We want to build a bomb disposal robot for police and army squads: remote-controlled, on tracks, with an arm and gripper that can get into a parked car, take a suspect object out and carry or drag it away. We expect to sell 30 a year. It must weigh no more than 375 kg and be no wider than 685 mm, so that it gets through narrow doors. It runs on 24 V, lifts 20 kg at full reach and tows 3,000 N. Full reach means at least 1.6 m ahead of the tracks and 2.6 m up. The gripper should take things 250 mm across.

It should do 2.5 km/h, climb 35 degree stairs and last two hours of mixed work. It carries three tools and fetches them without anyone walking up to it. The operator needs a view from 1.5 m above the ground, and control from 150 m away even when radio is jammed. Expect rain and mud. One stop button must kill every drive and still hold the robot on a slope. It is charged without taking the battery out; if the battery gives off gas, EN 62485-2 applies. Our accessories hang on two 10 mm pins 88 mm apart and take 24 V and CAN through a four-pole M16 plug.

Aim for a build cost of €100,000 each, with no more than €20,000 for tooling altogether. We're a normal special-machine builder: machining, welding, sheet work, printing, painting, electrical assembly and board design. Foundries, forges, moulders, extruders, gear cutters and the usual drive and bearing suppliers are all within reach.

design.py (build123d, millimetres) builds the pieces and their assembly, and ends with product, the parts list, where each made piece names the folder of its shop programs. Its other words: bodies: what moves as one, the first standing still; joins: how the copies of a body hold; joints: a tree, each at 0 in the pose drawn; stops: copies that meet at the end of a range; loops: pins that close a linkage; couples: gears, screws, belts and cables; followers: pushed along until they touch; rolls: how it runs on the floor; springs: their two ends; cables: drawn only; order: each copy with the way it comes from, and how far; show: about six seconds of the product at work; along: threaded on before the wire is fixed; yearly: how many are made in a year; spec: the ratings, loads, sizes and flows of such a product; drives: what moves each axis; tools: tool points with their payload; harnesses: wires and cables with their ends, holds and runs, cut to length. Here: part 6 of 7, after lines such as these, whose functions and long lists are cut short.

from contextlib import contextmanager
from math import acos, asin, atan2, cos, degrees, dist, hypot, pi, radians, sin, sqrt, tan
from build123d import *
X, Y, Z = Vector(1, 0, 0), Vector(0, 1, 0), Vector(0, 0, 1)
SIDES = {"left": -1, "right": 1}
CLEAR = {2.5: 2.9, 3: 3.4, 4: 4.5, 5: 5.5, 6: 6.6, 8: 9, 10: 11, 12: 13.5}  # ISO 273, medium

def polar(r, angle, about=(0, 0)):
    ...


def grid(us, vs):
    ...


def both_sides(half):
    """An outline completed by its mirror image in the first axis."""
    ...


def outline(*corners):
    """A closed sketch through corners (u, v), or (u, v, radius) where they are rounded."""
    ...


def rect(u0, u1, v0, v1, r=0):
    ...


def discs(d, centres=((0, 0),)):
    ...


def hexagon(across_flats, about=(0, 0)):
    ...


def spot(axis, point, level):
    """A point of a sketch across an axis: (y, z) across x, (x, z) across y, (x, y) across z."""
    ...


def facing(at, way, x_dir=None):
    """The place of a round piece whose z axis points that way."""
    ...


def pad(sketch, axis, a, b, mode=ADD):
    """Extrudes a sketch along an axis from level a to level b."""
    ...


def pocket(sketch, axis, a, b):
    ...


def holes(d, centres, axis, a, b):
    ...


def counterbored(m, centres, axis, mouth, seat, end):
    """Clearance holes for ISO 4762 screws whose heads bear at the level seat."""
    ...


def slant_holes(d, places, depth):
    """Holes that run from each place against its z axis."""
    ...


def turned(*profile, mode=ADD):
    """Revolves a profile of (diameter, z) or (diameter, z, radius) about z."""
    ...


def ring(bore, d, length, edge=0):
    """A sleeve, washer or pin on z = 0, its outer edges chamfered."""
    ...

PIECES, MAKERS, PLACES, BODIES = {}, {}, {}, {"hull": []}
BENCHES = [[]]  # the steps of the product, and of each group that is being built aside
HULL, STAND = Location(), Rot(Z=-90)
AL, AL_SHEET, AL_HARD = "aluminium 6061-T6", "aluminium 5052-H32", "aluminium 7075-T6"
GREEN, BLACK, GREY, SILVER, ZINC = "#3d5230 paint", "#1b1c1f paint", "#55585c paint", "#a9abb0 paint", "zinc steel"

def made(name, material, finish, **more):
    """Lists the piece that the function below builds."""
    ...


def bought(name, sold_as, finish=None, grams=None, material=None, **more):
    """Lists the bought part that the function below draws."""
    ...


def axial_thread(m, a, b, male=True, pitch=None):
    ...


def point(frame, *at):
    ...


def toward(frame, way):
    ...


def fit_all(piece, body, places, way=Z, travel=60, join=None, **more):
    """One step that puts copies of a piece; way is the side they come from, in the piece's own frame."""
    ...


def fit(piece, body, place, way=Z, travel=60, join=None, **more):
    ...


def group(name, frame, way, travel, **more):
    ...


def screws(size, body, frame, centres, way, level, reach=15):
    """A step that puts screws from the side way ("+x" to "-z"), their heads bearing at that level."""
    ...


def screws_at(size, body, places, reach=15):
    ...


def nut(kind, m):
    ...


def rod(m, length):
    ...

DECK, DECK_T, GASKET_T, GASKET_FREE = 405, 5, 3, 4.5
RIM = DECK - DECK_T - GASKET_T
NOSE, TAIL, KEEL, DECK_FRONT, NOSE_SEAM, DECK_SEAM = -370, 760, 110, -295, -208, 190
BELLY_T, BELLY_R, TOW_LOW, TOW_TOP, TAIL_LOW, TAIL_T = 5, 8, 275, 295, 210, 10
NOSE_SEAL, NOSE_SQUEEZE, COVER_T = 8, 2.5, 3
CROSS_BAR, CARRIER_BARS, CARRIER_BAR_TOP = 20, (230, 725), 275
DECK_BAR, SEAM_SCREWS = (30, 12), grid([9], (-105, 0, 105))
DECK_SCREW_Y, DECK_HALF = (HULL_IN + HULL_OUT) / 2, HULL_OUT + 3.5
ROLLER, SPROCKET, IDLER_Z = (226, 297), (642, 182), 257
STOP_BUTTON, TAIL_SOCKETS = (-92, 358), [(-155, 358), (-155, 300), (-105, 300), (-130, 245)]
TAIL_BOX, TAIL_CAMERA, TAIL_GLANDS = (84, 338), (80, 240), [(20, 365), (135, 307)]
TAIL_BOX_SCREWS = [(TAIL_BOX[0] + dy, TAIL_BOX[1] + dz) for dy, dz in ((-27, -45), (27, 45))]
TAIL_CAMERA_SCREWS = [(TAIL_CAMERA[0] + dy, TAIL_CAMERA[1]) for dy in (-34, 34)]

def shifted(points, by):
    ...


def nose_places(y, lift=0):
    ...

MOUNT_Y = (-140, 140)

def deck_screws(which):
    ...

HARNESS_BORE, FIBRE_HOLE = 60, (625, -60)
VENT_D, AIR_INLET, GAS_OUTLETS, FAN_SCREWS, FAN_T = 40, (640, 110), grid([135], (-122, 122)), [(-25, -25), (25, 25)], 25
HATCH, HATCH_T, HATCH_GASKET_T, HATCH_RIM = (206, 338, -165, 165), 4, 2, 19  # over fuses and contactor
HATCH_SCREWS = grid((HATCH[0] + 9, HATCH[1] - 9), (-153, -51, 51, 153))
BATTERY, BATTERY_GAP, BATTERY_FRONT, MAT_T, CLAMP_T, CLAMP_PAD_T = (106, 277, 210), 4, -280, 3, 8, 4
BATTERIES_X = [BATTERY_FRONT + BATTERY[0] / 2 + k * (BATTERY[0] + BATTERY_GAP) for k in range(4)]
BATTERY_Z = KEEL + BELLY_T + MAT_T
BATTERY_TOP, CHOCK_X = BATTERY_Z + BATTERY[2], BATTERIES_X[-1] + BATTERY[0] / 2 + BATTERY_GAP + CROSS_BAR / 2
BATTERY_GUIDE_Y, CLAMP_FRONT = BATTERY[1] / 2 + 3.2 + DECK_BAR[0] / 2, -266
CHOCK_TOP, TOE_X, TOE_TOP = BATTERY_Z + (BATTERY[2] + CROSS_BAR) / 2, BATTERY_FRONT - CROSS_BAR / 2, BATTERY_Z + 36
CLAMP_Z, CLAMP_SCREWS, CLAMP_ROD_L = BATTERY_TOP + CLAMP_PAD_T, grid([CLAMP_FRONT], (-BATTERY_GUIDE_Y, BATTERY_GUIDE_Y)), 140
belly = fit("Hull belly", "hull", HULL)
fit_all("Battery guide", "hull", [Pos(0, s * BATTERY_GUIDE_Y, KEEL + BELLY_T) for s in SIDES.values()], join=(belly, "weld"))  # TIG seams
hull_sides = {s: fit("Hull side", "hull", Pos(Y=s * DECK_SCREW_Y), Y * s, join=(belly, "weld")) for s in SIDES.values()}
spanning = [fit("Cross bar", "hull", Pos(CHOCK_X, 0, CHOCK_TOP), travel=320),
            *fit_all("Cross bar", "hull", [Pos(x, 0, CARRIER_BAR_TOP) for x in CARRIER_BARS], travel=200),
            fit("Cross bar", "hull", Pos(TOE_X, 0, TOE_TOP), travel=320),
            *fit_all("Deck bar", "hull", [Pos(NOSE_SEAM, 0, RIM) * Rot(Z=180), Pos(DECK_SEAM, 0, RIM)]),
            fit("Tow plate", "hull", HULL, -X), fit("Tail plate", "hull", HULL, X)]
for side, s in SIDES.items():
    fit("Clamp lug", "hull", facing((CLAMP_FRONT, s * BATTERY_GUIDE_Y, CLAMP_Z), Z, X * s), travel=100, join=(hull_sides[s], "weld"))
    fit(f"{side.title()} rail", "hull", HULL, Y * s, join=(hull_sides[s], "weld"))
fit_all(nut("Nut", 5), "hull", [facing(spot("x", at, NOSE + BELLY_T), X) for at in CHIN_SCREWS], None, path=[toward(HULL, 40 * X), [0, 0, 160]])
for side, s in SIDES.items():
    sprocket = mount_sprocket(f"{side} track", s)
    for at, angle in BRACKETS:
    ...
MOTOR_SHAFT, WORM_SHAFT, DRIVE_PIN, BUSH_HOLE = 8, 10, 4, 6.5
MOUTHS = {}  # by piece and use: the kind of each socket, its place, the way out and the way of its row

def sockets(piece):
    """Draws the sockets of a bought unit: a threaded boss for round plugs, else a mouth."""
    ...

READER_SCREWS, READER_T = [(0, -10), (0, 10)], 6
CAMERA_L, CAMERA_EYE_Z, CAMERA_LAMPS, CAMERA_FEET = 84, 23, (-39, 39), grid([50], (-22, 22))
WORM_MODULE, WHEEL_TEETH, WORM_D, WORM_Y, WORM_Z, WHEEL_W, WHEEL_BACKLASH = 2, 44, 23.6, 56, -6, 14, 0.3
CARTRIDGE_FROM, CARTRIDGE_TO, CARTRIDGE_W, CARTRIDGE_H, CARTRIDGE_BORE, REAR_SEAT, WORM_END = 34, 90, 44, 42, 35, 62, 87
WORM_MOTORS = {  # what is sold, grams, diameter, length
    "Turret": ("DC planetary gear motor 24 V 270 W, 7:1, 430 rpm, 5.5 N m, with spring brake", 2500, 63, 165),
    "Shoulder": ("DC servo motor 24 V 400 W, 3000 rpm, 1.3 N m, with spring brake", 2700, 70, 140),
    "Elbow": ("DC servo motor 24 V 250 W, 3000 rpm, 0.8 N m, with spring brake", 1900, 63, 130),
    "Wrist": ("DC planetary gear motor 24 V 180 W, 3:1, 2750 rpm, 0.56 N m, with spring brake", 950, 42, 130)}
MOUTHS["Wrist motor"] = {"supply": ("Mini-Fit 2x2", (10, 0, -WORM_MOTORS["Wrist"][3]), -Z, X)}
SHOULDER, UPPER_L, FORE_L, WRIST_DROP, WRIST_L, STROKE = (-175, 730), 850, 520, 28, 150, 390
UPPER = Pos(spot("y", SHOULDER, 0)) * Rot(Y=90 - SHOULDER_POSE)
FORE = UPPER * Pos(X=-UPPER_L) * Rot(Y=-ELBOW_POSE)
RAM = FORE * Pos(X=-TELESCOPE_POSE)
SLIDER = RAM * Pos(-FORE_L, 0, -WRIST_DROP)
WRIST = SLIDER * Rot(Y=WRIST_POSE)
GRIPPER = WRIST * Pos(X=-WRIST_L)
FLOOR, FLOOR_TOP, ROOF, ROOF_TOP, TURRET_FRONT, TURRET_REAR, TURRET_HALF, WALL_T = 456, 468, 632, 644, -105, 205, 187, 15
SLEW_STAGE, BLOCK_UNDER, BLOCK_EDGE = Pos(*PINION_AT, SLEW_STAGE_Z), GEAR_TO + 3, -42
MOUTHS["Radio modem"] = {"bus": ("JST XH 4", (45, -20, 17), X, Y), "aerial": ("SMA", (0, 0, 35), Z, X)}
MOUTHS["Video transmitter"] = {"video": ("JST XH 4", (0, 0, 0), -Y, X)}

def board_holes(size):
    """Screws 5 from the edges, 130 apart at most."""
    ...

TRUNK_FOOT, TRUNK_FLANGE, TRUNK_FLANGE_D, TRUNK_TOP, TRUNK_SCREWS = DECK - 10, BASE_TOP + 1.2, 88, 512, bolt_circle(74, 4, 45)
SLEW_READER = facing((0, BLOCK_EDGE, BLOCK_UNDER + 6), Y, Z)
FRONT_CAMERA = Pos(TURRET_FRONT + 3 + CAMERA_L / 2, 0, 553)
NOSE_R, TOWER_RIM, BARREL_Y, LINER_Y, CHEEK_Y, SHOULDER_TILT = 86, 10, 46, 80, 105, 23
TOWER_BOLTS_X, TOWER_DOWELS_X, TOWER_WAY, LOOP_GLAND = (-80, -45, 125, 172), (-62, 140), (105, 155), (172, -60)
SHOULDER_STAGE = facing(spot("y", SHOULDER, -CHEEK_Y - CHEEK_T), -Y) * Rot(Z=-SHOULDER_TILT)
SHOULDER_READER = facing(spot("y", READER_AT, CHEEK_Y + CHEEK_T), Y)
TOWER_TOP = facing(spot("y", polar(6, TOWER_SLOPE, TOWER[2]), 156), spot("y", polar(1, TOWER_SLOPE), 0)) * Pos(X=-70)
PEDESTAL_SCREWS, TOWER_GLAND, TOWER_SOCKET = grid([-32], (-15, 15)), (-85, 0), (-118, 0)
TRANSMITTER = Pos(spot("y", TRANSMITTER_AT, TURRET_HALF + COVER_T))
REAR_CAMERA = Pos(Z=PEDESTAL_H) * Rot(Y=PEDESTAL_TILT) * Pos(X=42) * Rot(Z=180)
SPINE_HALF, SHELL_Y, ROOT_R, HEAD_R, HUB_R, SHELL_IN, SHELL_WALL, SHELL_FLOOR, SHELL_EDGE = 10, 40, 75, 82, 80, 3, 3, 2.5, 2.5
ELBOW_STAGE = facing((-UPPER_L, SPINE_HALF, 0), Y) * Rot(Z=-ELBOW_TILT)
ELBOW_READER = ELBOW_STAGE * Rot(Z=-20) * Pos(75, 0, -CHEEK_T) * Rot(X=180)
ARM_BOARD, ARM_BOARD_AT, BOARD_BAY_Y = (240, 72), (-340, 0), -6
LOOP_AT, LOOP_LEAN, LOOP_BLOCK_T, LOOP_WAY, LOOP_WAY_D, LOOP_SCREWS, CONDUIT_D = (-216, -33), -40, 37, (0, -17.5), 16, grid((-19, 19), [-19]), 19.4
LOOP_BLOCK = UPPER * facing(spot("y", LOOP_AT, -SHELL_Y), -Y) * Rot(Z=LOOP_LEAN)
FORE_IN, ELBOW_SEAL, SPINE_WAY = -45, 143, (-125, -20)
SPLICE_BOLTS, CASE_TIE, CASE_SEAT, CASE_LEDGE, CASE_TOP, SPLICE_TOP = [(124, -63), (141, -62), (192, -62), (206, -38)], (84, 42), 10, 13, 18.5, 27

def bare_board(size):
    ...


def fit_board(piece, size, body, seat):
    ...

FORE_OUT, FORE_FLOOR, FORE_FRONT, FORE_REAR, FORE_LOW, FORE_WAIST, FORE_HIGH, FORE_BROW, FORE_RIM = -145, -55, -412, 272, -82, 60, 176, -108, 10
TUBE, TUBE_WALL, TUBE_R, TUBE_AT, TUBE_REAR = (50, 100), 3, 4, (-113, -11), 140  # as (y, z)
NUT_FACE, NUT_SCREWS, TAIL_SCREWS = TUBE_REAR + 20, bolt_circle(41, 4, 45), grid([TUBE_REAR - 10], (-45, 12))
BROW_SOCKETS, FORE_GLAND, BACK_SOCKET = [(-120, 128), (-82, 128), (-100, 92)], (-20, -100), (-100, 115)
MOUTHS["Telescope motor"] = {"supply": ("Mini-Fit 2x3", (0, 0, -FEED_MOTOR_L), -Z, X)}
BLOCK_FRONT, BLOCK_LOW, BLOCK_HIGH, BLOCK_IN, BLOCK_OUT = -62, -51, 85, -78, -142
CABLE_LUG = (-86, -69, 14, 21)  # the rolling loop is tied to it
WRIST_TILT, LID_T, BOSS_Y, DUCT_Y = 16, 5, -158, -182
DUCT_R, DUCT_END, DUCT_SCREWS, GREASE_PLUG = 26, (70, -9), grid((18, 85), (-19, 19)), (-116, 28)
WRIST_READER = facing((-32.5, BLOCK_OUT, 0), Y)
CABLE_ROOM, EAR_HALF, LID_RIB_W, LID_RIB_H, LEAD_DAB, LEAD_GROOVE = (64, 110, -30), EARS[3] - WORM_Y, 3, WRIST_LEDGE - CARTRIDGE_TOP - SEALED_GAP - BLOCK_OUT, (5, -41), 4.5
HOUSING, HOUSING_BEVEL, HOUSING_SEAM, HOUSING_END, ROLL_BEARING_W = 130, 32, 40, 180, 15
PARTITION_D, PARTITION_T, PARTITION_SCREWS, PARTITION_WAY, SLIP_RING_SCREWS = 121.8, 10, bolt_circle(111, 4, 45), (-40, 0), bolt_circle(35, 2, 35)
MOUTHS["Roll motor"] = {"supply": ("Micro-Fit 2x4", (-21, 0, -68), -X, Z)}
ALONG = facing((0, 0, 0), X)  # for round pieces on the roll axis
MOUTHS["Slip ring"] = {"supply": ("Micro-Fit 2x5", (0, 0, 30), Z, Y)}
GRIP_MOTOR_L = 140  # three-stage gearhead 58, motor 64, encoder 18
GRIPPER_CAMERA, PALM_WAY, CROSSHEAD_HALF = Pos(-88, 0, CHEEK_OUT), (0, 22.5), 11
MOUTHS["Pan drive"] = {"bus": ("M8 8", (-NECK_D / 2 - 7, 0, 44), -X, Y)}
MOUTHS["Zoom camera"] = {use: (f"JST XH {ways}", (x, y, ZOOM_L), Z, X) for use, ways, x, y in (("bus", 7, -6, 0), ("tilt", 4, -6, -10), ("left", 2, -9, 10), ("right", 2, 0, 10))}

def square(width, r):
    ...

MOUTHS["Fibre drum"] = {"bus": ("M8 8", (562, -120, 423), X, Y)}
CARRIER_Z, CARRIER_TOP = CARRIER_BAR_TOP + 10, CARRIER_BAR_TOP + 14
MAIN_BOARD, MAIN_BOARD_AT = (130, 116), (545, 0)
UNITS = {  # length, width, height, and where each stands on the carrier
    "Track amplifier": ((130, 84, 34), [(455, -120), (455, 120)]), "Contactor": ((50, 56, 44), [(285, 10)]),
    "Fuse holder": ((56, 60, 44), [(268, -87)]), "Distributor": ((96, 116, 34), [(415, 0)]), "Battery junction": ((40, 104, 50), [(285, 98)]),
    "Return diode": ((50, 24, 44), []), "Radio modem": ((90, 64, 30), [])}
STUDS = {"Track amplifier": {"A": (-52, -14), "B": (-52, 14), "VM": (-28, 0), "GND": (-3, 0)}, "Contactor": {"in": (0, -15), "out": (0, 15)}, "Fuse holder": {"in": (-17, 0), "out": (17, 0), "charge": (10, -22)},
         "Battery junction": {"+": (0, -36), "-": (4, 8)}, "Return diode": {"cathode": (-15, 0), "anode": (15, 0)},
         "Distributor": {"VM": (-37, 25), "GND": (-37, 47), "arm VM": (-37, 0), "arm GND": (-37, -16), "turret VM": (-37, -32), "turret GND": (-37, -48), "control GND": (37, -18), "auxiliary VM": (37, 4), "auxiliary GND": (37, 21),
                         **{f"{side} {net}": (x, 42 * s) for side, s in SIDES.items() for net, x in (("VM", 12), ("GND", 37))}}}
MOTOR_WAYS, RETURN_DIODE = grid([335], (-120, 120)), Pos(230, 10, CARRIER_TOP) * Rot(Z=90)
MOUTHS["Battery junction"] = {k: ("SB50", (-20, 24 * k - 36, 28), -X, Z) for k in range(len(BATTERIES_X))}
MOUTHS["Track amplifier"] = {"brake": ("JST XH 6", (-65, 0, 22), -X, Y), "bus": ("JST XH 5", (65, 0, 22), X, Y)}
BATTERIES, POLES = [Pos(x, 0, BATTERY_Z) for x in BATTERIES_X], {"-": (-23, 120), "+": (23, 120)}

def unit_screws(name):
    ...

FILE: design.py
def flanged_unit(name):
    length, width, height = UNITS[name][0]
    with BuildPart() as unit:
        pad(rect(-length / 2, length / 2, -width / 2, width / 2, 4), "z", 0, height)
        pad(rect(-length / 2 - 12, length / 2 + 12, -12, 12, 4) - discs(CLEAR[4], unit_screws(name)), "z", 0, 4)
        if name in STUDS:
            pad(discs(6, STUDS[name].values()), "z", height, height + 10)
        sockets(name)
    return unit.part


@bought("Track amplifier", "four-quadrant DC motor controller 24 V 70 A, 100 A peak, CAN, with a safe-torque-off input that also feeds its brake output", "aluminium", 650, "aluminium")
def make_track_amplifier():
    return flanged_unit("Track amplifier")


@bought("Distributor", "distribution block with return bar, M6 studs; resetting breakers 2 x 70 A, 2 x 30 A and 15 A", "black plastic", 350, "PA6")
def make_distributor():
    return flanged_unit("Distributor")


@bought("Contactor", "gas-tight DC contactor 150 A, coil 24 V 0.3 A, M6 studs", "black plastic", 400, "PA6")
def make_contactor():
    return flanged_unit("Contactor")


@bought("Return diode", "Schottky power diode 100 V 150 A on its heat sink, M6 studs", "aluminium", 130, "aluminium")
def make_return_diode():
    """It lies across the contactor, so that the battery takes what the drives feed back even when that is open."""
    return flanged_unit("Return diode")


@bought("Battery junction", "battery junction box: four SB50 sockets, two strings of two, a 60 A fuse in each string, M6 studs", "black plastic", 320, "PA6")
def make_battery_junction():
    return flanged_unit("Battery junction")


@bought("Fuse holder", "fuse box 58 V: 125 A and 25 A between M6 studs, 7.5 A on a lead", "black plastic", 80, "PA6")
def make_fuse_holder():
    return flanged_unit("Fuse holder")


@bought("Radio modem", "radio modem with CAN port, 24 V 6 W", "#60656b paint", 300, "aluminium")
def make_radio_modem():
    return flanged_unit("Radio modem")


@made("Main board", "FR4", "green")
def make_main_board():
    return bare_board(MAIN_BOARD)


@made("Electronics carrier", AL_SHEET, "aluminium")
def make_electronics_carrier():
    with BuildPart() as carrier:
        pad(rect(CARRIER_BARS[0] - 15, CARRIER_BARS[1] + 12, -168, 168, 8) - discs(50, MOTOR_WAYS), "z", CARRIER_Z, CARRIER_TOP)
        pocket(rect(690, TAIL, -120, 120, 8), "z", CARRIER_Z, CARRIER_TOP)
        holes(CLEAR[6], grid(CARRIER_BARS, MOUNT_Y), "z", CARRIER_Z, CARRIER_TOP)
        holes(4, [hole for name, (_, places) in UNITS.items() for at in places for hole in shifted(unit_screws(name), at)], "z", CARRIER_Z, CARRIER_TOP)
        slant_holes(4, [RETURN_DIODE * Pos(at) for at in unit_screws("Return diode")], CARRIER_TOP - CARRIER_Z)
        holes(3, shifted(board_holes(MAIN_BOARD), MAIN_BOARD_AT), "z", CARRIER_Z, CARRIER_TOP)
    return carrier.part


@bought("Rubber mount", "rubber mount 20 x 10 with two M6 studs", "black rubber", 15, "rubber", threads=axial_thread(6, 0, -12) + axial_thread(6, 10, 21))
def make_rubber_mount():
    with BuildPart() as mount:
        turned((0, -12), (6, -12), (6, 0), (20, 0), (20, 10), (6, 10), (6, 21), (0, 21))
    return mount.part


HANDLES_Y = (-92, 62)


@bought("Battery", "lithium iron phosphate battery 12.8 V 55 Ah, 277 x 106 x 222, with built-in protection 100 A for two in series, M6 front terminals, two folding handles", "#8e9294 plastic", 6000, "lithium cells and ABS")
def make_battery():
    length, width, height = BATTERY
    with BuildPart() as block:
        pad(rect(-length / 2, length / 2, -width / 2, width / 2, 6), "z", 0, height)
        pad(discs(6, POLES.values()), "z", height, height + 12)
        for y in HANDLES_Y:
            pocket(rect(-45, 45, y - 22, y + 22, 8), "z", height - 14, height)
            pad(rect(-45, 45, y - 6, y + 6), "z", height - 6, height - 1)
    return block.part


@bought("Pole cap", "insulating cap for an M6 battery pole and its lug", "black rubber", 4, "rubber")
def make_pole_cap():
    with BuildPart() as cap:
        turned((19, 0), (22, 0), (22, 14, 3), (0, 14), (0, 12), (5.7, 12), (5.7, 9), (19, 9))
        pocket(rect(0, 12, -7, 7), "z", 0, 9)
    return cap.part


@made("Battery mat", "ABS", "black plastic")
def make_battery_mat():
    """The blocks slide on it."""
    with BuildPart() as mat:
        pad(rect(BATTERY_FRONT, CHOCK_X - CROSS_BAR, 5 - BATTERY[1] / 2, BATTERY[1] / 2 - 5, 10), "z", BATTERY_Z - MAT_T, BATTERY_Z)
    return mat.part


@made("Guide felt", "felt", "#3b3e44 plastic")
def make_guide_felt():
    """Squeezed by a fifth, it holds the blocks sideways."""
    with BuildPart() as strip:
        pad(rect(BATTERY_FRONT, CHOCK_X - CROSS_BAR, MAT_T, DECK_BAR[1]), "y", -BATTERY_GAP / 2, BATTERY_GAP / 2)
    return strip.part


@made("Battery pad", "foam", "black rubber")
def make_battery_pad():
    """Squeezed by a third behind and over each block, it takes up their tolerances."""
    with BuildPart() as cushion:
        pad(rect(-45, 45, -20, 20, 3), "z", 0, 1.5 * BATTERY_GAP)
    return cushion.part


@made("Battery clamp", AL, BLACK)
def make_battery_clamp():
    """Its fork slides under the rear nut, so only the two front screws come out."""
    x0, x1, reach = BATTERY_FRONT - DECK_BAR[1] - 4, CLAMP_FRONT + 12, BATTERY_GUIDE_Y + 12
    with BuildPart() as bar:
        pad(outline(*both_sides([(x0, reach, 6), (x1, reach, 6), (x1, reach - 24, 6), (x1 - 10, reach - 34, 6), (x1 - 10, 22, 12), (CHOCK_X + 13, 22, 6)])) - discs(CLEAR[8], CLAMP_SCREWS), "z", CLAMP_Z, CLAMP_Z + CLAMP_T)
        pocket(rect(CHOCK_X - 5, CHOCK_X + 30, -5, 5, 5), "z", CLAMP_Z, CLAMP_Z + CLAMP_T)
    return bar.part


@made("Battery stop", AL, BLACK)
def make_battery_stop():
    with BuildPart() as bar:
        pad(rect(BATTERY_FRONT - DECK_BAR[1], BATTERY_FRONT, CLAMP_Z - DECK_BAR[0], CLAMP_Z), "y", -120, 120)
    return bar.part


@bought("Stop button", "emergency stop button 22 mm, red mushroom 40, 1 NC, IP67", "#c0281e plastic", 60, "PA6", threads=axial_thread(22, 0, -10, pitch=1.5))
def make_stop_button():
    with BuildPart() as button:
        turned((0, -38), (19, -38), (19, -10), (22, -10), (22, 0), (30, 0), (30, 12), (22, 12), (22, 18), (40, 18), (40, 32, 8), (0, 32))
    return button.part


@bought("Interface box", "sealed interface box 70 x 110 x 40, with main switch and 25 A charging socket, whose pilot pin feeds a 1 A fan outlet", "#b9c0c8 paint", 380, "aluminium")
def make_interface_box():
    with BuildPart() as box:
        pad(rect(TAIL_BOX[0] - 35, TAIL_BOX[0] + 35, TAIL_BOX[1] - 55, TAIL_BOX[1] + 55, 5), "x", TAIL, TAIL + 40)
        counterbored(4, TAIL_BOX_SCREWS, "x", TAIL + 40, TAIL + 7, TAIL)
    return box.part


FAN, FAN_WASHER_T = Pos(*AIR_INLET, DECK - DECK_T), 0.8
MOUTHS["Charging fan"] = {"supply": ("JST XH 2", (30, -22, -FAN_T / 2), X, Z)}


@bought("Charging fan", "brushless fan 60 x 25, 24 V 3 W, with finger guard", "black plastic", 70, "PA6")
def make_charging_fan():  # its blades are left out
    with BuildPart() as fan:
        pad(square(60, 4) - discs(57) - discs(CLEAR[4], FAN_SCREWS), "z", -FAN_T, 0)
        pad(rect(-29, 29, -1.5, 1.5) + rect(-1.5, 1.5, -29, 29) + (discs(44) - discs(40)), "z", -FAN_T, 3 - FAN_T)
        pad(discs(26), "z", -FAN_T, -7)
        sockets("Charging fan")
    return fan.part


@bought("Fan washer", "washer ISO 7089, 4.3 x 9 x 0.8", "stainless steel", material="stainless steel")
def make_fan_washer():
    return ring(4.3, 9, FAN_WASHER_T)


@bought("Tail camera", "sealed reversing camera 56 mm, 24 V 3 W", "#c9cbcc paint", 300, "aluminium")
def make_tail_camera():
    with BuildPart() as camera:
        turned((0, 0), (56, 0), (56, 84), (52, 86), (42, 86), (42, 74), (20, 74), (18, 78), (0, 78))
        pad(rect(-41, 41, -12, 12, 6) - discs(CLEAR[4], grid((-34, 34), [0])), "z", 0, 7)
    return camera.part


def build_supply():
    """Each block gets its lead and pole caps on the bench. To change them, the four plugs are pulled under the deck hatch
    and the clamp is drawn; then each slides forward, trailing its lead, and is lifted over the front bar and out through the nose."""
    fit("Battery mat", "hull", HULL, None, join=(belly, "glue"), path=[[0, 0, 200], toward(HULL, -600 * X)])
    for k, s in enumerate(SIDES.values(), 1):
        fit("Guide felt", "hull", Pos(0, s * (BATTERY_GUIDE_Y - (DECK_BAR[0] + BATTERY_GAP) / 2), KEEL + BELLY_T), None, join=(f"Battery guide-{k}", "glue"),
            path=[toward(HULL, -20 * s * Y), [0, 0, 200], toward(HULL, -600 * X)])
    over_bar = [(0, 0, TOE_TOP + 1 - BATTERY_Z), (-31, 0, 0), (-20, 0, 19.5), (0, 0, 260)]
    for k, place in list(enumerate(BATTERIES, 1))[::-1]:
        with group(f"battery {k}", HULL, None, 0, path=[toward(HULL, way) for way in [(BATTERIES_X[0] - place.position.X, 0, 0)] * (k > 1) + over_bar]):
            block = fit("Battery", "hull", place)
            fit("Battery pad", "hull", place * Pos(Z=BATTERY[2]), join=(block, "glue"))
            fit("Battery pad", "hull", place * facing((BATTERY[0] / 2, 0, BATTERY[2] / 2), X), join=(block, "glue"))
            wire_battery(k - 1, block)
    fit(rod(8, CLAMP_ROD_L), "hull", Pos(CHOCK_X, 0, CHOCK_TOP - CROSS_BAR + 1 + CLAMP_ROD_L), Z, 300)
    with group("battery clamp", HULL, None, 0, path=[[0, 0, 28], toward(HULL, -600 * X)]):
        fit("Battery stop", "hull", HULL, -Z, join=(fit("Battery clamp", "hull", HULL), "weld"))
    screws("Cap M8x20", "hull", HULL, CLAMP_SCREWS, "+z", CLAMP_Z + CLAMP_T)
    fit(nut("Lock nut", 8), "hull", Pos(CHOCK_X, 0, CLAMP_Z + CLAMP_T), None, path=[[0, 0, 20], toward(HULL, -20 * X), [0, 0, 80]])
    mounts = grid(CARRIER_BARS, MOUNT_Y)
    fit_all("Rubber mount", "hull", [Pos(*at, CARRIER_BAR_TOP) for at in mounts], Z, 150)
    with group("electronics", HULL, Z, 150):
        fit("Electronics carrier", "hull", HULL)
        for name, (_, places) in UNITS.items():
            for at in places:
                fit(name, "hull", Pos(*at, CARRIER_TOP))
                screws("Cap M4x8", "hull", Pos(*at, CARRIER_TOP), unit_screws(name), "+z", 4)
        fit("Return diode", "hull", RETURN_DIODE)
        screws("Cap M4x8", "hull", RETURN_DIODE, unit_screws("Return diode"), "+z", 4)
        fit_board("Main board", MAIN_BOARD, "hull", Pos(*MAIN_BOARD_AT, CARRIER_TOP))
    fit_all(nut("Lock nut", 6), "hull", [Pos(*at, CARRIER_TOP) for at in mounts], Z, 150)
    fit("Stop button", "hull", facing(spot("x", STOP_BUTTON, TAIL), X))
    fit_all("Capped socket", "hull", [facing(spot("x", at, TAIL), X) for at in TAIL_SOCKETS])
    fit("Interface box", "hull", HULL, X)
    fit("Tail camera", "hull", facing(spot("x", TAIL_CAMERA, TAIL), X))
    screws("Cap M4x16", "hull", HULL, TAIL_BOX_SCREWS + TAIL_CAMERA_SCREWS, "+x", TAIL + 7)


def close_rear_deck():
    with group("rear deck", HULL, None, 0, path=[[0, 0, 40], toward(HULL, -400 * Y)]):
        fit("Rear deck", "hull", HULL)
        fit("Charging fan", "hull", FAN, -Z)
        fit_all("Fan washer", "hull", [FAN * facing((*at, -FAN_T), -Z) for at in FAN_SCREWS])
        screws("Cap M4x30", "hull", FAN, FAN_SCREWS, "-z", -FAN_T - FAN_WASHER_T)
    screws("Sunk M5x16", "hull", HULL, deck_screws("rear"), "+z", DECK)
    fit("Vent plug", "hull", Pos(*AIR_INLET, DECK))
    fit("Hatch gasket", "hull", HULL, None, join=("Rear deck-1", "glue"), path=[[0, 0, 10], toward(HULL, -400 * Y)])
    fit("Deck hatch", "hull", Pos(Z=DECK + HATCH_GASKET_T), None, path=[[0, 0, 10], toward(HULL, -400 * Y)])
    screws("Sunk M5x12", "hull", HULL, HATCH_SCREWS, "+z", DECK + HATCH_GASKET_T + HATCH_T)
    fit("Cable gland", "hull", Pos(*FIBRE_HOLE, DECK))


def close_nose():
    fit("Deck gasket", "hull", HULL)
    fit("Front deck", "hull", HULL)
    screws("Sunk M5x16", "hull", HULL, deck_screws("front"), "+z", DECK)
    fit("Nose seal", "hull", Pos(NOSE - COVER_T, 0, TOW_TOP), -X, join=("Tow plate-1", "glue"))
    for s in SIDES.values():
        fit("Nose gasket", "hull", Pos(Y=s * DECK_SCREW_Y), Z - X, join=(hull_sides[s], "glue"))
    fit("Nose cover", "hull", HULL, None, path=[toward(HULL, -10 * X), [0, 0, 150]])
    screws("Sunk M5x16", "hull", HULL, deck_screws("nose"), "+z", DECK)
    screws_at("Button M5x16", "hull", [place for s in SIDES.values() for place in nose_places(s * DECK_SCREW_Y, GASKET_T + DECK_T)])


# ---------------------------------------------------------------- wiring

SOCKETS = {  # from the middle of each board
    "Main board": {"J1": (-54, -20), "J4": (-55, -4), "J9": (-51, 18), "J5": (-30, -50), "J6": (-30, 50), "J7": (52, -35), "J8": (-8, -32), "J12": (25, -31),
                   "J3": (54, -22), "J11": (54, -8), "J2": (54, 12), "J10": (36, 31), "J13": (42, -50), "J14": (-50, 40), "J15": (-56, -36)},
    "Turret board": {"J1": (-62, -31), "J15": (-39, -31), "J2": (-16, -31), "J3": (-78, -12), "J4": (20, 30), "J5": (-48, 32), "J6": (-26, 32), "J7": (-72, 32),
                     "J8": (45, -31), "J9": (45, 23), "J10": (45, 33), "J11": (72, -31), "J12": (72, 23), "J13": (72, 33), "J14": (88, 14), "J16": (-5, 19)},
    "Arm board": {"J1": (102, -10), "J2": (106, 15), "J3": (-95, 26), "J4": (-58, 24), "J10": (-24, 24), "J11": (64, 30), "J5": (-98, -29), "J6": (-71, -29), "J7": (-44, -29), "J8": (-17, -29), "J9": (14, -29)}}

FREE_LENGTHS = {  # from each end or hold to the next, in the order of the runs
    "Fuse link": [61], "Switched plus": [75], "Amplifier left VM": [58], "Amplifier left GND": [58], "Track left A": [140], "Track left B": [140],
    "Track left brake": [120], "Amplifier right VM": [58], "Amplifier right GND": [58], "Track right A": [140],
    "Track right B": [140], "Track right brake": [120], "Control supply": [75, 90, 115, 70, 35, 105],
    "Stop button": [92, 112], "Interface box": [98, 120], "Tail camera": [90, 285], "Charging": [155, 220, 180, 270],
    "Turret trunk": [90, 85, 85, 85, 105, 130, 115, 230], "Turret feed": [155, 150, 175, 140], "Radio": [105, 155], "Slew encoder": [70, 115, 115], "Front camera": [115, 175],
    "Turret motor": [95, 85, 140], "Shoulder motor": [310, 160, 205], "Tower camera": [140, 195, 245], "Shoulder encoder": [95, 135, 235],
    "Transmitter": [125, 110], "Shoulder loop": [130, 185, 165, 742, 215, 70, 118], "Elbow drive": [115, 105, 160, 180, 110], "Grip motor": [85],
    "Gripper camera": [80, 230], "Arm pod": [205, 80], "Arm tilt": [36], "Arm left lamp": [105], "Arm right lamp": [105],
    "Forearm": [145, 110, 135, 165, 200, 170, 238, 115, 125, 54, 285, 120, 80, 390, 468, 210, 61, 215, 100, 105, 37, 82, 55, 145, 150, 190, 130, 125, 95, 135, 230, 95],
    "Mast pod": [205, 80], "Mast tilt": [36], "Mast left lamp": [105], "Mast right lamp": [105], "Mast head": [230, 220, 135, 130, 130, 165, 984, 40],
    "Mast lift": [170, 160, 170], "Aerial": [165], "Fibre modem": [160, 140],
    "Battery 1": [91, 130, 405], "Battery 2": [76, 115, 295], "Battery 3": [66, 106, 185], "Battery 4": [39, 92, 66], "Battery plus": [145], "Battery minus": [90],
    "Diode cathode": [33], "Diode anode": [33], "Amplifier left bus": [72, 50], "Amplifier right bus": [72, 50], "Auxiliary supply": [50, 65], "Charging fan": [130],
    "Tail sockets": [110, 140, 146, 95], "Diagnosis": [85, 300], "Tower socket": [180, 285],
}

HARNESSES, TIE_H, GLAND_H, DUCT_L = [], 5, 20, 365
NODE = ["+24V", "GND", "CANH", "CANL"]
ARM_NODE, HEAD_SUPPLY = ["ARM_24V", *NODE[1:]], ["CAMERA_24V", "HEAD_VM", "GND"]
COLOURS = {"+24V": "red", "24V": "red", "VM": "red", "BAT": "red", "FUSED": "red", "SWITCHED": "red", "CHARGE": "red", "GND": "black", "+5V": "orange",
           "CANH": "yellow", "CANL": "green", "A": "brown", "B": "blue"}
DRIVE_FEED, TOOL_FEED, TOOL_NETS = ("AWG12 silicone", 30), (0.34, 3), ["TOOL_VM", *NODE[1:]]
CRIMPED_LATER = {"fitted_in_place": True}
COAX_D, JACKET_T, INSULATED_D = 1.2, 0.2, {0.05: 0.6, 0.08: 0.7, 0.14: 0.85, 0.34: 1.15, 0.5: 1.35}  # of a core, by its mm2
LAY_UP = {2: 2, 3: 2.15, 4: 2.4, 5: 2.7, 6: 3}  # cores across a cable, by their number

@bought("Tie mount", "bonded cable tie mount 16 x 16 x 5", "black plastic", 1, "PA6")
def make_tie_mount():
    with BuildPart() as mount:
        pad(square(16, 2), "z", 0, 2)
        pad(rect(-4, 4, 2, TIE_H) - rect(-2, 2, 2, 3.6), "y", -3, 3)
    return mount.part


def make_gland(m, bore, grip):
    with BuildPart() as part:
        turned((0, -8), (m, -8), (m, 0), (m + 2, 0), (m + 2, GLAND_H, 2), (0, GLAND_H))
        for z in (0, 8):
            pad(hexagon(m + 4), "z", z, z + 5)
        holes(bore, [(0, 0)], "z", -8, 5)
        holes(grip, [(0, 0)], "z", 5, GLAND_H)
    return part.part


bought("Cable gland", "cable gland M12 x 1.5, IP68", "nickel", 12, "brass", threads=axial_thread(12, 0, -8, pitch=1.5))(lambda: make_gland(12, 8, 4.4))
bought("Camera gland", "cable gland M12 x 1.5 with a reducing insert for 2 to 5 mm, IP68", "nickel", 12, "brass", threads=axial_thread(12, 0, -8, pitch=1.5))(lambda: make_gland(12, 8, 3))
bought("Conduit gland", "conduit fitting M25 x 1.5, IP67", "black plastic", 14, "PA6", threads=axial_thread(25, 0, -8, pitch=1.5))(lambda: make_gland(25, 20, CONDUIT_D))


@bought("Grommet", "split strain relief grommet 16 x 10", "black rubber", material="rubber")
def make_grommet():
    return ring(6, 16.2, PARTITION_T, 0.5)


@bought("Cable bush", "sealing cable bush 6.5 x 12", "black rubber", material="rubber")
def make_cable_bush():
    return ring(3, BUSH_HOLE + 0.6, 12, 0.5)


@made("Cable duct", "PVC", "#8d8f92 plastic")
def make_cable_duct():
    with BuildPart() as duct:
        pad(square(10, 1) - square(8, 0), "z", 0, DUCT_L)
    return duct.part


def plug(board, reference, **more):
    return {"board": f"{board} board-1", "ref": reference, "keyed": "label", **more}


def end(on, by, frame, at, out, row=None, **more):
    return {"on": on, "by": by, "at": point(frame, *at), "out": toward(frame, out), **({"row": toward(frame, row)} if row else {}), **more}


def socket(piece, use, place=None, k=-1, **more):
    """A plug in a socket of a bought unit: of its last copy, of copy k, or of a first one that is yet to be put at place."""
    kind, *mouth = MOUTHS[piece][use]
    return end(f"{piece}-{1 if place else k % len(PLACES[piece]) + 1}", kind, place or PLACES[piece][k], *mouth, **more)


def hold(frame, at, along, **how):
    return {**how, "at": point(frame, *at), "along": toward(frame, along)}


def tie(on, frame, at, out, along, bundle=4, **path):
    """Bonds a tie mount to a face of that copy."""
    place, body = frame * facing(at, out, along), next(body for body, names in BODIES.items() if on in names)
    return hold(place, (0, 0, TIE_H + bundle / 2), X, tie=fit("Tie mount", body, place, None if path else Z, 10, (on, "glue"), **path))


def gland(body, place, piece="Cable gland"):
    return hold(place, (0, 0, 12), Z, by=fit(piece, body, place, travel=20))


def led(frame, *points):
    return [point(frame, *at) for at in points]


def colour(net):
    return COLOURS.get(net.split("_")[-1], "white")


def current(net, amps):
    """Signals carry next to no current."""
    return 0.02 if net.startswith(("CAN", "+5V", "PULSE", "VIDEO")) or net.endswith("ANGLE") else amps


def cores(a, b, nets, size, amps, first=1, onto=1):
    """Single wires from pin first of end a, and pin onto of end b, onward."""
    return [[net, f"{a}.{first + k}", f"{b}.{onto + k}", f"{size} {colour(net)}", current(net, amps)] for k, net in enumerate(nets)]


def cable(kind, d, a, b, nets, first=1, onto=1, amps=0.02):
    return {"kind": kind, "d": d, "from": a, "to": b, "cores": [[net, str(first + k), str(onto + k), colour(net), current(net, amps)] for k, net in enumerate(nets)]}


def jacketed(d, count):
    return round(d * LAY_UP[count] + 2 * JACKET_T, 1)


def multicore(a, b, nets, mm2, amps=0.02, first=1, onto=1):
    """A thin-walled control cable; where it carries the bus, its cores are twisted in pairs."""
    kind = f"{len(nets)}x{mm2} {'twisted pair ' * ('CANH' in nets)}FEP robot cable"
    return cable(kind, jacketed(INSULATED_D[mm2], len(nets)), a, b, nets, first, onto, amps)


def chained(ends):
    """The cables that loop from one accessory socket to the next."""
    return [multicore(a, b, TOOL_NETS, *TOOL_FEED) for a, b in zip(ends, ends[1:])]


def video(a, b, cameras, first, onto):
    """Video lines in one jacket; each screen has the next pin to itself."""
    kind, d = ("micro coax 75 ohm", COAX_D) if len(cameras) == 1 else (f"{len(cameras)}-way micro coax 75 ohm", jacketed(COAX_D, len(cameras)))
    return cable(kind, d, a, b, [net for camera in cameras for net in (f"VIDEO_{camera}", "GND")], first, onto)


def camera_cable(a, b, supply, camera, amps, first=1, onto=1):
    """Two supply cores and a video line in one jacket."""
    return cable("2x0.08 FEP camera cable with micro coax 75 ohm", 2.4, a, b, [*supply, f"VIDEO_{camera}", "GND"], first, onto, amps)


def can_pair(a, b, first, onto):
    return cable("2x0.08 screened twisted pair robot cable", 2, a, b, NODE[2:], first, onto)


def windings(axis):
    return [f"{axis}_A", f"{axis}_B"]


def sensing(axis):
    return ["+5V", "GND", f"{axis}_ANGLE"]


def harness(name, places, runs, wires, **more):
    """Lays a harness after the last step; places names its ends and holds."""
    lengths, runs = iter(FREE_LENGTHS.get(name, ())), [run if isinstance(run, dict) else {"via": run} for run in runs]
    for run in runs:
        run["via"] = [item for stop in run["via"][:-1] for item in ([stop, next(lengths, 0)] if isinstance(stop, str) else [stop])] + run["via"][-1:]
    HARNESSES.append({"name": name, "after": BENCHES[-1][-1]["put"][0], "ends": {key: at for key, at in places.items() if "along" not in at},
                      "holds": {key: at for key, at in places.items() if "along" in at}, "runs": runs, "wires": wires, **more})


def lead(name, a, b, nets, size, amps, *way, camera=None, **cover):
    """A harness without branches: single wires of a named size, or one cable with cores of so many mm2. way lists its holds and the points that it is led by."""
    holds = {f"h{k}": stop for k, stop in enumerate(way) if isinstance(stop, dict)}
    via = [f"h{k}" if isinstance(stop, dict) else stop for k, stop in enumerate(way)]
    wires, cables = (cores("a", "b", nets, size, amps), []) if isinstance(size, str) else ([], [multicore("a", "b", nets, size, amps)])
    if camera:  # a fixed camera has one cable; beside the bus of a head that tilts, the video line lies loose
        cables = [camera_cable("a", "b", nets, camera, amps)] if len(nets) == 2 else [*cables, video("a", "b", [camera], len(nets) + 1, len(nets) + 1)]
    harness(name, {"a": a, "b": b, **holds}, [{"via": ["a", *via, "b"], **cover}], wires, cables=cables)


def unit_top(name, k=0):
    return Pos(*UNITS[name][1][k], CARRIER_TOP + UNITS[name][0][2])


def stud(name, which, out, k=0, lift=0):
    return end(f"{name}-{k + 1}", "ring M6", unit_top(name, k), (*STUDS[name][which], lift), out, Z)


def reader_lead(k, place, s=1):
    return end(f"Angle reader-{k}", "lead", place, (0, 14 * s, READER_T / 2), Y * s, X)


def camera_lead(k, place):
    return end(f"Camera-{k}", "lead", place, (CAMERA_L / 2, 30, CAMERA_EYE_Z), X, Y)


def motor_lead(name, stage, y=0, z=0):
    return end(f"{name} motor-1", "lead", stage, (CARTRIDGE_TO + WORM_MOTORS[name][3], WORM_Y + y, WORM_Z + z), X, Y)


def on_carrier(x, y, along):
    return tie("Electronics carrier-1", HULL, (x, y, CARRIER_TOP), Z, along)


def wire_battery(k, block):
    """The lead of the k-th block from the nose lies loose on the blocks behind it."""
    last, junction = k == len(BATTERIES) - 1, Pos(*UNITS["Battery junction"][1][0], CARRIER_TOP)
    ways, lane = {"-": -35, "+": 0} if last else {"-": -60, "+": -75}, 118 if last else 36 + 18 * k
    harness(f"Battery {k + 1}", {**{name: end(block, "ring M6", BATTERIES[k], (*POLES[sign], BATTERY[2]), polar(1, ways[sign]), Z) for name, sign in (("plus", "+"), ("minus", "-"))},
                                 "y": hold(BATTERIES[k], (72, lane, BATTERY[2] + 7), X), "plug": socket("Battery junction", k, junction, after="@electronics", keyed="label")},
            [["plus", "y"], ["minus", "y"], {"via": ["y", *led(HULL, *[(160, lane + 10, BATTERY_TOP + 8)] * (not last)), "plug"], "cover": "sleeve"}],
            [[f"BLOCK_{k + 1}_{name.upper()}", f"{name}.1", f"plug.{pin}", f"16 mm2 flex {colour}", 45] for pin, name, colour in ((1, "plus", "red"), (2, "minus", "black"))])
    fit_all("Pole cap", "hull", [BATTERIES[k] * Pos(*at, BATTERY[2]) * Rot(Z=ways[sign]) for sign, at in POLES.items()], join=(block, "press"))


def tool_socket(k):
    """The solder cups of the k-th accessory socket."""
    return end(f"Capped socket-{k}", "solder", PLACES["Capped socket"][k - 1], (0, 0, -10), -Z, X, pitch=2.5)


def wire_hull():
    heavy = ("35 mm2 flex", 90)
    lead("Fuse link", stud("Fuse holder", "out", Y), stud("Contactor", "in", -Y), ["BAT"], *heavy)
    lead("Switched plus", stud("Contactor", "out", X), stud("Distributor", "VM", -X), ["VM"], *heavy)
    for k, (side, s) in enumerate(SIDES.items()):
        motor_top = Pos(*MOTOR_WAYS[k], SPROCKET[1] + 46)
        for net in ("VM", "GND"):
            lead(f"Amplifier {side} {net}", stud("Distributor", f"{side} {net}", Y * s), stud("Track amplifier", net, Y * -s, k), [net], "16 mm2 flex", 45)
        for leg, y in (("A", -14), ("B", 14)):
            lead(f"Track {side} {leg}", end(f"Track drive-{k + 1}", "lead", motor_top, (0, y), Z), stud("Track amplifier", leg, -X, k), [f"TRACK_{leg}"], "16 mm2 flex", 45, *led(motor_top, (3, y, 70)))
        lead(f"Track {side} brake", end(f"Track drive-{k + 1}", "lead", motor_top, (10, 0, 2), Z, X), socket("Track amplifier", "brake", k=k),
             ["RELEASE", "BRAKE", "+5V", "GND", "PULSE_A", "PULSE_B"], 0.14, 1, *led(motor_top, (12, 0, 68)))
        lead(f"Amplifier {side} bus", plug("Main", f"J{5 + k}"), socket("Track amplifier", "bus", k=k), [*NODE, "RELEASE"], 0.14, 1, on_carrier(548, 88 * s, Y * s))
    harness("Control supply", {"fuse": end("Fuse holder-1", "lead", unit_top("Fuse holder"), (28, 0, -20), X), "coil": end("Contactor-1", "lead", unit_top("Contactor"), (25, -20, -28), X, Y),
                               "earth": stud("Distributor", "control GND", X),
                               "J1": plug("Main", "J1"), "J4": plug("Main", "J4"), "t1": on_carrier(360, -68, X), "t2": on_carrier(470, -68, X)},
            [["fuse", "t1"], ["coil", "t1", "t2", "J1", "earth"], ["t2", *led(HULL, (500, -40, 320)), "J4"]],
            cores("fuse", "J1", ["BAT"], "AWG18 PTFE", 4.5) + cores("earth", "J1", ["GND"], "AWG18 PTFE", 4.5, onto=2),
            cables=[multicore("J4", "coil", ["STOP", "COIL"], 0.34, 0.3)])
    harness("Auxiliary supply", {"minus": stud("Distributor", "auxiliary GND", X), "plus": stud("Distributor", "auxiliary VM", X), "J14": plug("Main", "J14")}, [["minus", "J14"], ["plus", "J14"]],
            cores("minus", "J14", ["GND"], "AWG16 silicone", 9) + cores("plus", "J14", ["VM"], "AWG16 silicone", 9, onto=2))
    for piece, at, reference, nets, size, amps, camera, y, *way in (
            ("Stop button", spot("x", STOP_BUTTON, TAIL - 38), "J3", ["+24V", "STOP"], 0.14, 0.3, None, -55, (690, -68, 312), (700, -86, 345)),
            ("Interface box", spot("x", TAIL_BOX, TAIL) - 6 * Z, "J2", ["FUSED", "SWITCHED"], 0.5, 4.5, None, 45),
            ("Tail camera", spot("x", TAIL_CAMERA, TAIL), "J11", NODE[:2], 0.08, 0.2, "TAIL", 15, (715, 70, 243), (702, 40, 285))):
        lead(piece, plug("Main", reference), end(f"{piece}-1", "lead", HULL, at, -X, Y), nets, size, amps, on_carrier(665, y, X), *led(HULL, *way), camera=camera)
    lead("Charging fan", end("Interface box-1", "lead", HULL, spot("x", TAIL_BOX, TAIL) + 9 * Y - 2 * Z, -X, Z), socket("Charging fan", "supply", FAN), ["FAN_24V", "GND"], 0.14, 0.15)
    harness("Charging", {"plus": stud("Fuse holder", "charge", (3, -2, 0)), "minus": stud("Track amplifier", "GND", X, lift=3), "box": end("Interface box-1", "lead", HULL, spot("x", TAIL_BOX, TAIL) + 4 * Z, -X, Y),
                         "t1": tie("Track amplifier-1", unit_top("Track amplifier"), (-25, -32), Z, X, 6), "t2": tie("Electronics carrier-1", HULL, (620, -115, CARRIER_TOP), Z, (3, 2, 0), 10)},
            [["plus", "t1", "t2"], ["minus", "t2"], {"via": ["t2", "box"], "cover": "braid"}],
            cores("plus", "box", ["CHARGE"], "AWG12 silicone", 22) + cores("minus", "box", ["GND"], "AWG12 silicone", 22, onto=2))
    lead("Battery plus", stud("Battery junction", "+", (-1, -1, 0)), stud("Fuse holder", "in", Y), ["BAT"], *heavy, *led(HULL, (256, 10, 354)))
    lead("Battery minus", stud("Battery junction", "-", (3, -2, 0)), stud("Distributor", "GND", (-3, 2, 0)), ["GND"], *heavy)
    for leg, which, net in (("cathode", "in", "BAT"), ("anode", "out", "VM")):
        lead(f"Diode {leg}", end("Return diode-1", "ring M6", RETURN_DIODE, (*STUDS["Return diode"][leg], UNITS["Return diode"][0][2]), -Y, Z), stud("Contactor", which, -X, lift=3), [net], "16 mm2 flex", 45)
    tools = {f"s{k}": tool_socket(k) for k in (1, 2, 3)}
    harness("Tail sockets", {"J13": plug("Main", "J13"), "t": on_carrier(660, -90, X), **tools}, [["J13", "t"], *[["t", name] for name in tools]], [], cables=chained(["J13", *tools]))
    lead("Diagnosis", plug("Main", "J7"), tool_socket(4), NODE, 0.14, 0.1, on_carrier(665, -22, X), *led(HULL, (702, -40, 285), (715, -70, 243), (722, -110, 243)))


def under_roof(x, y, along, bundle=4):
    return tie("Turret roof-1", HULL, (x, y, ROOF - 3), -Z, along, bundle)


def on_turret_floor(x, y, along):
    return tie("Turret floor-1", HULL, (x, y, FLOOR_TOP), Z, along, 3, path=[[0, 0, 30], toward(HULL, 150 * Y)])


def in_tower(side, x, y, bundle=3):
    return tie(f"{side} tower-1", HULL, (x, y, ROOF_TOP + TOWER_RIM), Z, X, bundle)


TRUNK_FEEDS = [("turret GND", "J1", 1, "GND"), ("turret VM", "J1", 2, "VM"), ("arm GND", "J15", 1, "GND"), ("arm VM", "J15", 2, "ARM_VM")]


def trunk_signals(bus):
    return [multicore(bus, "ring", ARM_NODE, 0.34, 3, onto=5), video(bus, "ring", ["MAST", "TAIL", "FIBRE"], 5, 9)]


def wire_trunk():
    lugs = {f"lug{k}": stud("Distributor", use, -X) for k, (use, *_) in enumerate(TRUNK_FEEDS, 1)}
    harness("Turret trunk", {**lugs, "J9": plug("Main", "J9"), "ring": end("Turret slip ring-1", "lead", HULL, (0, 0, TRUNK_FOOT), -Z, Y),
                             "t1": tie("Distributor-1", unit_top("Distributor"), (0, 13), Z, -X), "y": hold(HULL, (300, -20, 366), -X),
                             "t2": tie("Deck bar-2", HULL, (DECK_SEAM, -20, RIM - DECK_BAR[1]), -Z, -X, 12, path=[[0, 0, -10], toward(HULL, 40 * X), [0, 0, 60]])},
            [*[[lug, "y"] for lug in lugs], ["J9", *led(HULL, (470, 13, 350)), "t1", "y"], {"via": ["y", "t2", *led(HULL, (100, -10, 356), (30, 0, 350)), "ring"], "cover": "braid"}],
            [wire for k, (*_, net) in enumerate(TRUNK_FEEDS, 1) for wire in cores(f"lug{k}", "ring", [net], *DRIVE_FEED, onto=k)],
            cables=trunk_signals("J9"))


def wire_turret():
    harness("Turret feed", {"ring": end("Turret slip ring rotor-1", "lead", HULL, (0, 0, TRUNK_TOP), Z, Y), **{ref: plug("Turret", ref) for ref in ("J1", "J15", "J3")}, "t": under_roof(32, 52, Y, 12)},
            [["t", "J1"], ["t", "J15"], ["t", "J3"], {"via": ["ring", *led(HULL, (18, 6, 570)), "t"], "cover": "braid"}],
            [wire for k, (_, ref, pin, net) in enumerate(TRUNK_FEEDS, 1) for wire in cores("ring", ref, [net], *DRIVE_FEED, k, pin)],
            cables=trunk_signals("J3"))
    harness("Tower socket", {"s": tool_socket(5), "J16": plug("Turret", "J16", **CRIMPED_LATER), "t": in_tower("Right", 25, 176)},
            [["s", "t", *led(HULL, (108, 163, 660), (110, 161, 600)), "J16"]], [], cables=chained(["J16", "s"]))
    lead("Radio", plug("Turret", "J14"), socket("Radio modem", "bus"), ARM_NODE, 0.14, 0.3, on_turret_floor(165, 66, -Y))
    lead("Slew encoder", reader_lead(1, SLEW_READER), plug("Turret", "J10"), sensing("TURRET"), 0.08, 0.02, *led(HULL, (28, -20, 495)),
         tie("Slew block-1", HULL, (62, -13, 500), Y, X, 2), on_turret_floor(100, 78, Y), *led(HULL, (100, 130, 500)))
    lead("Front camera", camera_lead(1, FRONT_CAMERA), plug("Turret", "J5"), ARM_NODE[:2], 0.08, 0.4, under_roof(5, 110, Y), camera="FRONT")
    for axis, power, brake, wire, start, way in (("TURRET", "J8", "J9", ("AWG14 silicone", 13), end("Turret motor-1", "lead", SLEW_STAGE, (185, WORM_Y + 31.5, WORM_Z), Y, X), []),
                                                ("SHOULDER", "J11", "J12", (DRIVE_FEED[0], 20), motor_lead("Shoulder", SHOULDER_STAGE, 10, 18), led(HULL, (100, -153, 670), (105, -152, 625), (115, -110, 612)))):
        harness(f"{axis.title()} motor", {"motor": start, power: plug("Turret", power), brake: plug("Turret", brake), "t": under_roof(125, 40, Y, 7) if way else hold(HULL, (150, 60, 545), (-1, 1, 0))},
                [{"via": ["motor", *way, "t"], "cover": "braid"}, ["t", power], ["t", brake]],
                cores(power, "motor", windings(axis), *wire), cables=[multicore(brake, "motor", ["BRAKE_24V", f"{axis}_BRAKE"], 0.14, 0.4, onto=3)])
    lead("Tower camera", camera_lead(2, TOWER_TOP * REAR_CAMERA), plug("Turret", "J6", **CRIMPED_LATER), ARM_NODE[:2], 0.08, 0.4,
         *led(TOWER_TOP, (-60, -10, 62)), gland("turret", TOWER_TOP * Pos(TOWER_GLAND), "Camera gland"), in_tower("Right", 50, 166), *led(HULL, (100, 160, 652), (100, 161, 600)), camera="TOWER", cover="sleeve")
    lead("Shoulder encoder", reader_lead(2, SHOULDER_READER), plug("Turret", "J13"), sensing("SHOULDER"), 0.08, 0.02,
         in_tower("Right", -70, 144), in_tower("Right", 60, 146), *led(HULL, (104, 151, 652), (108, 152, 600)))
    lead("Transmitter", plug("Turret", "J7"), socket("Video transmitter", "video", TRANSMITTER), ARM_NODE[:2], 0.08, 0.7,
         tie("Turret front-1", HULL, (TURRET_FRONT + WALL_T, 140, 555), X, Z, 3), *led(HULL, (-55, 140, 598)), camera="RADIO")


def on_spine(x, z, along=-X, y=SPINE_HALF, bundle=8):
    return tie("Arm spine-1", UPPER, (x, y, z), Y, along, bundle)


def wire_shoulder_loop():
    arch = [(160, 760), (120, 840), (60, 888), (-20, 906), (-110, 902), (-220, 868), (-310, 822)]
    harness("Shoulder loop", {"J2": plug("Turret", "J2"), "J4": plug("Turret", "J4"), "power": plug("Arm", "J1", **CRIMPED_LATER), "bus": plug("Arm", "J2", **CRIMPED_LATER),
                              "y": hold(HULL, (105, 40, 580), (1, -2, 0)), "g": gland("turret", Pos(*LOOP_GLAND, ROOF_TOP), "Conduit gland"),
                              "c": gland("shoulder", LOOP_BLOCK * facing((0, 0, LOOP_BLOCK_T / 2), Y), "Conduit gland"),
                              "t": on_spine(-145, 22, y=BOARD_BAY_Y, bundle=10)},
            [["J2", "y"], ["J4", "y", "g"], {"via": ["g", *led(HULL, *[spot("y", at, LOOP_GLAND[1]) for at in arch]), "c"], "cover": "conduit 14"},
             {"via": ["c", *led(LOOP_BLOCK, (0, -12, 16), (*LOOP_WAY, 0), (12, -15, -17)), *led(UPPER, (-150, -23, -35), spot("y", SPINE_WAY, -8), (-118, 5, 5)), "t"], "cover": "braid"},
             ["t", "power"], ["t", "bus"]],
            cores("J2", "power", ["GND", "ARM_VM"], *DRIVE_FEED),
            cables=[multicore("J4", "bus", ARM_NODE, 0.34, 1.3), video("J4", "bus", ["ARM"], 5, 5), video("J4", "bus", ["GRIP"], 7, 7)])


def wire_elbow_drive():
    harness("Elbow drive", {"motor": motor_lead("Elbow", UPPER * ELBOW_STAGE, 0, 14), "reader": reader_lead(3, UPPER * ELBOW_READER), "J5": plug("Arm", "J5"), "J3": plug("Arm", "J3"),
                            "t1": tie("Arm spine-1", UPPER, (-672, -SPINE_HALF, 62), -Y, X, 2), "t2": on_spine(-520, 5, X, BOARD_BAY_Y)},
            [["motor", "t2", "J5"], ["reader", "t1", *led(UPPER, (-625, -16, 56), (-600, 0, 40), (-570, 4, 20)), "t2", "J3"]],
            cores("J5", "motor", windings("ELBOW"), "AWG16 PTFE", 12),
            cables=[multicore("J3", "motor", ["BRAKE_24V", "ELBOW_BRAKE"], 0.14, 0.4, onto=3), multicore("J3", "reader", sensing("ELBOW"), 0.08, first=3)])


SLIDER_DUCT = RAM * facing((TUBE_REAR - 30, TUBE_AT[0] + TUBE[0] / 2 - TUBE_WALL - 5, 26.5), spot("y", polar(1, 192), 0))
GRIPPER_NETS, WRIST_BRAKE = [*sensing("GRIP"), "CAMERA_24V", "GND"], ["BRAKE_24V", "WRIST_BRAKE"]


def wire_gripper(axis, bush):
    def tags(y):
        return end("Slip ring rotor-1", "solder", axis, (0, y, HOUSING_SEAM + PARTITION_T - 22), -Z, X, pitch=1.5)

    harness("Grip motor", {"a": end("Grip motor-1", "lead", GRIPPER, (GRIP_MOTOR_L, 0, -5), X, Y), "b": tags(-2)}, [["a", "b"]],
            cores("a", "b", windings("GRIP"), "AWG22 PTFE", 4), cables=[multicore("a", "b", sensing("GRIP"), 0.05, 0.02, 3, 3)])
    lead("Gripper camera", camera_lead(3, GRIPPER * GRIPPER_CAMERA), tags(2.5), GRIPPER_NETS[3:], 0.08, 0.4,
         *led(GRIPPER, (-22, 18, 50), (-24, 0, 34)), hold(GRIPPER, (-7, *PALM_WAY), X, by=bush), *led(GRIPPER, (50, 0, 21.8), (GRIP_MOTOR_L - 3, 0, 21.8), (GRIP_MOTOR_L + 10, 0, 13), (GRIP_MOTOR_L + 22, 0, 3)), camera="GRIP")


def floor_ties():
    """They are closed before the telescope goes in."""
    ties = {key: tie("Forearm housing-1", FORE, (x, FORE_FLOOR, z), -Y, along, 7) for key, x, z, along in (("t4", -90, -15, -X), ("t5", -82, 72, Z), ("t6", -25, 112, X), ("t9", -20, 150, X), ("t10", 200, 150, X))}
    return {key: {**held, "after": held["tie"]} for key, held in ties.items()}


def wire_forearm(inside):
    """Through elbow and wrist the wires and thin cables lie loose, and are tied off with each joint in the middle of its range: each then twists by itself, 110 degrees either way."""
    axis, back = WRIST * ALONG, HOUSING_SEAM + PARTITION_T
    tools = {f"s{k}": tool_socket(k) for k in (6, 7, 8, 9)}
    places = {**{ref: plug("Arm", ref, **CRIMPED_LATER) for ref in ("J4", "J6", "J7", "J8", "J9", "J10", "J11")}, **tools,
              "t1": on_spine(-490, 58), "t8": on_spine(-600, 62), "t2": on_spine(-720, 60), "t3": tie("Elbow gear case-1", UPPER, (CASE_TIE[0] - UPPER_L, SPINE_HALF + CASE_LEDGE, CASE_TIE[1]), Y, (-2, 0, -1), 8),
              **inside, "g": gland("elbow", FORE * Pos(*FORE_GLAND, FORE_HIGH)),
              "head": socket("Pan drive", "bus", **CRIMPED_LATER), "feed": socket("Telescope motor", "supply", amps=13, **CRIMPED_LATER),
              "lug": hold(RAM, (NUT_FACE + 20, -77, CABLE_LUG[3] + 3), -X, tie="Slider tail-1"), "y1": hold(SLIDER_DUCT, (0, 0, DUCT_L + 12), Z), "y2": hold(SLIDER, spot("y", DUCT_END, -130), -Y),
              "pitch": socket("Wrist motor", "supply", after="@Wrist worm stage", **CRIMPED_LATER), "reader": reader_lead(4, SLIDER * WRIST_READER),
              "dab": hold(SLIDER, spot("y", LEAD_DAB, BLOCK_OUT + 1.2), X, by="glue", on="Wrist lid-1", after="Angle reader-4"), "t7": tie("Wrist lid-1", SLIDER, (44, BOSS_Y, -8), -Y, (-11, 0, 2), 6),
              "grommet": hold(axis, (*PARTITION_WAY, back - 5), Z, by=fit("Grommet", "wrist", axis * Pos(*PARTITION_WAY, HOUSING_SEAM), join=("Wrist partition-1", "press"))),
              "roll": socket("Roll motor", "supply", keyed="label", **CRIMPED_LATER), "ring": socket("Slip ring", "supply", keyed="label", **CRIMPED_LATER)}
    harness("Forearm", places,
            [*[[ref, *led(UPPER, *[(-290, 31, 29), (-340, 28, 10)] * (ref == "J11"), (-418, 27, 16), (-455, 22, 48)), "t1"] for ref in places if ref[0] == "J"],
             ["t1", *led(UPPER, (-552, 19, 65)), "t8", *led(UPPER, (-682, 19, 66)), "t2", "t3", *led(UPPER, (-828, 33, 11), (-UPPER_L, 10, 0)), *led(FORE, (0, -52, 0), (-22, -78, -5), (-60, -70, -12)),
              "t4", *led(FORE, (-118, -61, 8), (-95, -61, 36)), "t5", "t6", *led(FORE, (115, -70, 112), (183, -74, 68), (135, -77, 25)), "lug"],
             {"via": ["lug", *led(RAM, (162, -79, 25), (142, -94, 28), (125, -96.5, 29)), *led(SLIDER_DUCT, (0, 0, 5), (0, 0, DUCT_L - 10)), "y1"], "in": "Cable duct-1"},
             ["y1", *led(SLIDER, (215, -97, -25), (130, -103, -20), (88, -110, -14)), "y2", *led(SLIDER, (66, -162, -9)), "t7", *led(SLIDER, (14, -173, -2), (0, -155, 0), (0, -62, 0)), *led(axis, (-42, 0, 12)), "grommet", "roll"],
             ["grommet", *led(axis, (-22, 0, back + 55)), "ring"], ["y1", "pitch"], ["y2", *led(SLIDER, (61, -140, -13.5), (43, -140, -22)), "dab", "reader"], ["t5", *led(FORE, (-65, -95, 105)), "feed"],
             ["t5", *led(FORE, (-62, -80, 125)), "g"], {"via": ["g", *led(FORE, (0, -120, 245)), "head"], "cover": "sleeve"},
             *[["t5", *led(FORE, (FORE_BROW + 50, y + 8, z - 6)), name] for name, (y, z) in zip(tools, BROW_SOCKETS)], {"via": ["t5", "t9", "t10", "s9"], "cover": "sleeve"}],
            cores("J6", "feed", windings("TELESCOPE"), "AWG16 PTFE", 10.5) + cores("J7", "pitch", windings("WRIST"), "AWG18 PTFE", 7.5)
            + cores("J8", "roll", windings("ROLL"), "AWG22 PTFE", 4) + cores("J9", "ring", windings("GRIP"), "AWG22 PTFE", 4),
            cables=[multicore("J11", "s6", TOOL_NETS[:2], *TOOL_FEED), can_pair("J4", "s6", 4, 3), *chained(list(tools)), can_pair("s9", "head", 3, 4),
                    multicore("J4", "head", HEAD_SUPPLY, 0.08, 0.9), video("J4", "head", ["ARM"], 6, 6), multicore("J4", "feed", sensing("TELESCOPE"), 0.08, 0.02, 8, 3),
                    multicore("J10", "reader", sensing("WRIST"), 0.05), multicore("J10", "roll", [*WRIST_BRAKE, *sensing("ROLL")], 0.05, 0.2, 4, 3),
                    multicore("J10", "ring", GRIPPER_NETS, 0.05, 0.4, 9, 3), video("J10", "ring", ["GRIP"], 14, 8), multicore("J10", "pitch", WRIST_BRAKE, 0.08, 0.2, 16, 3)])
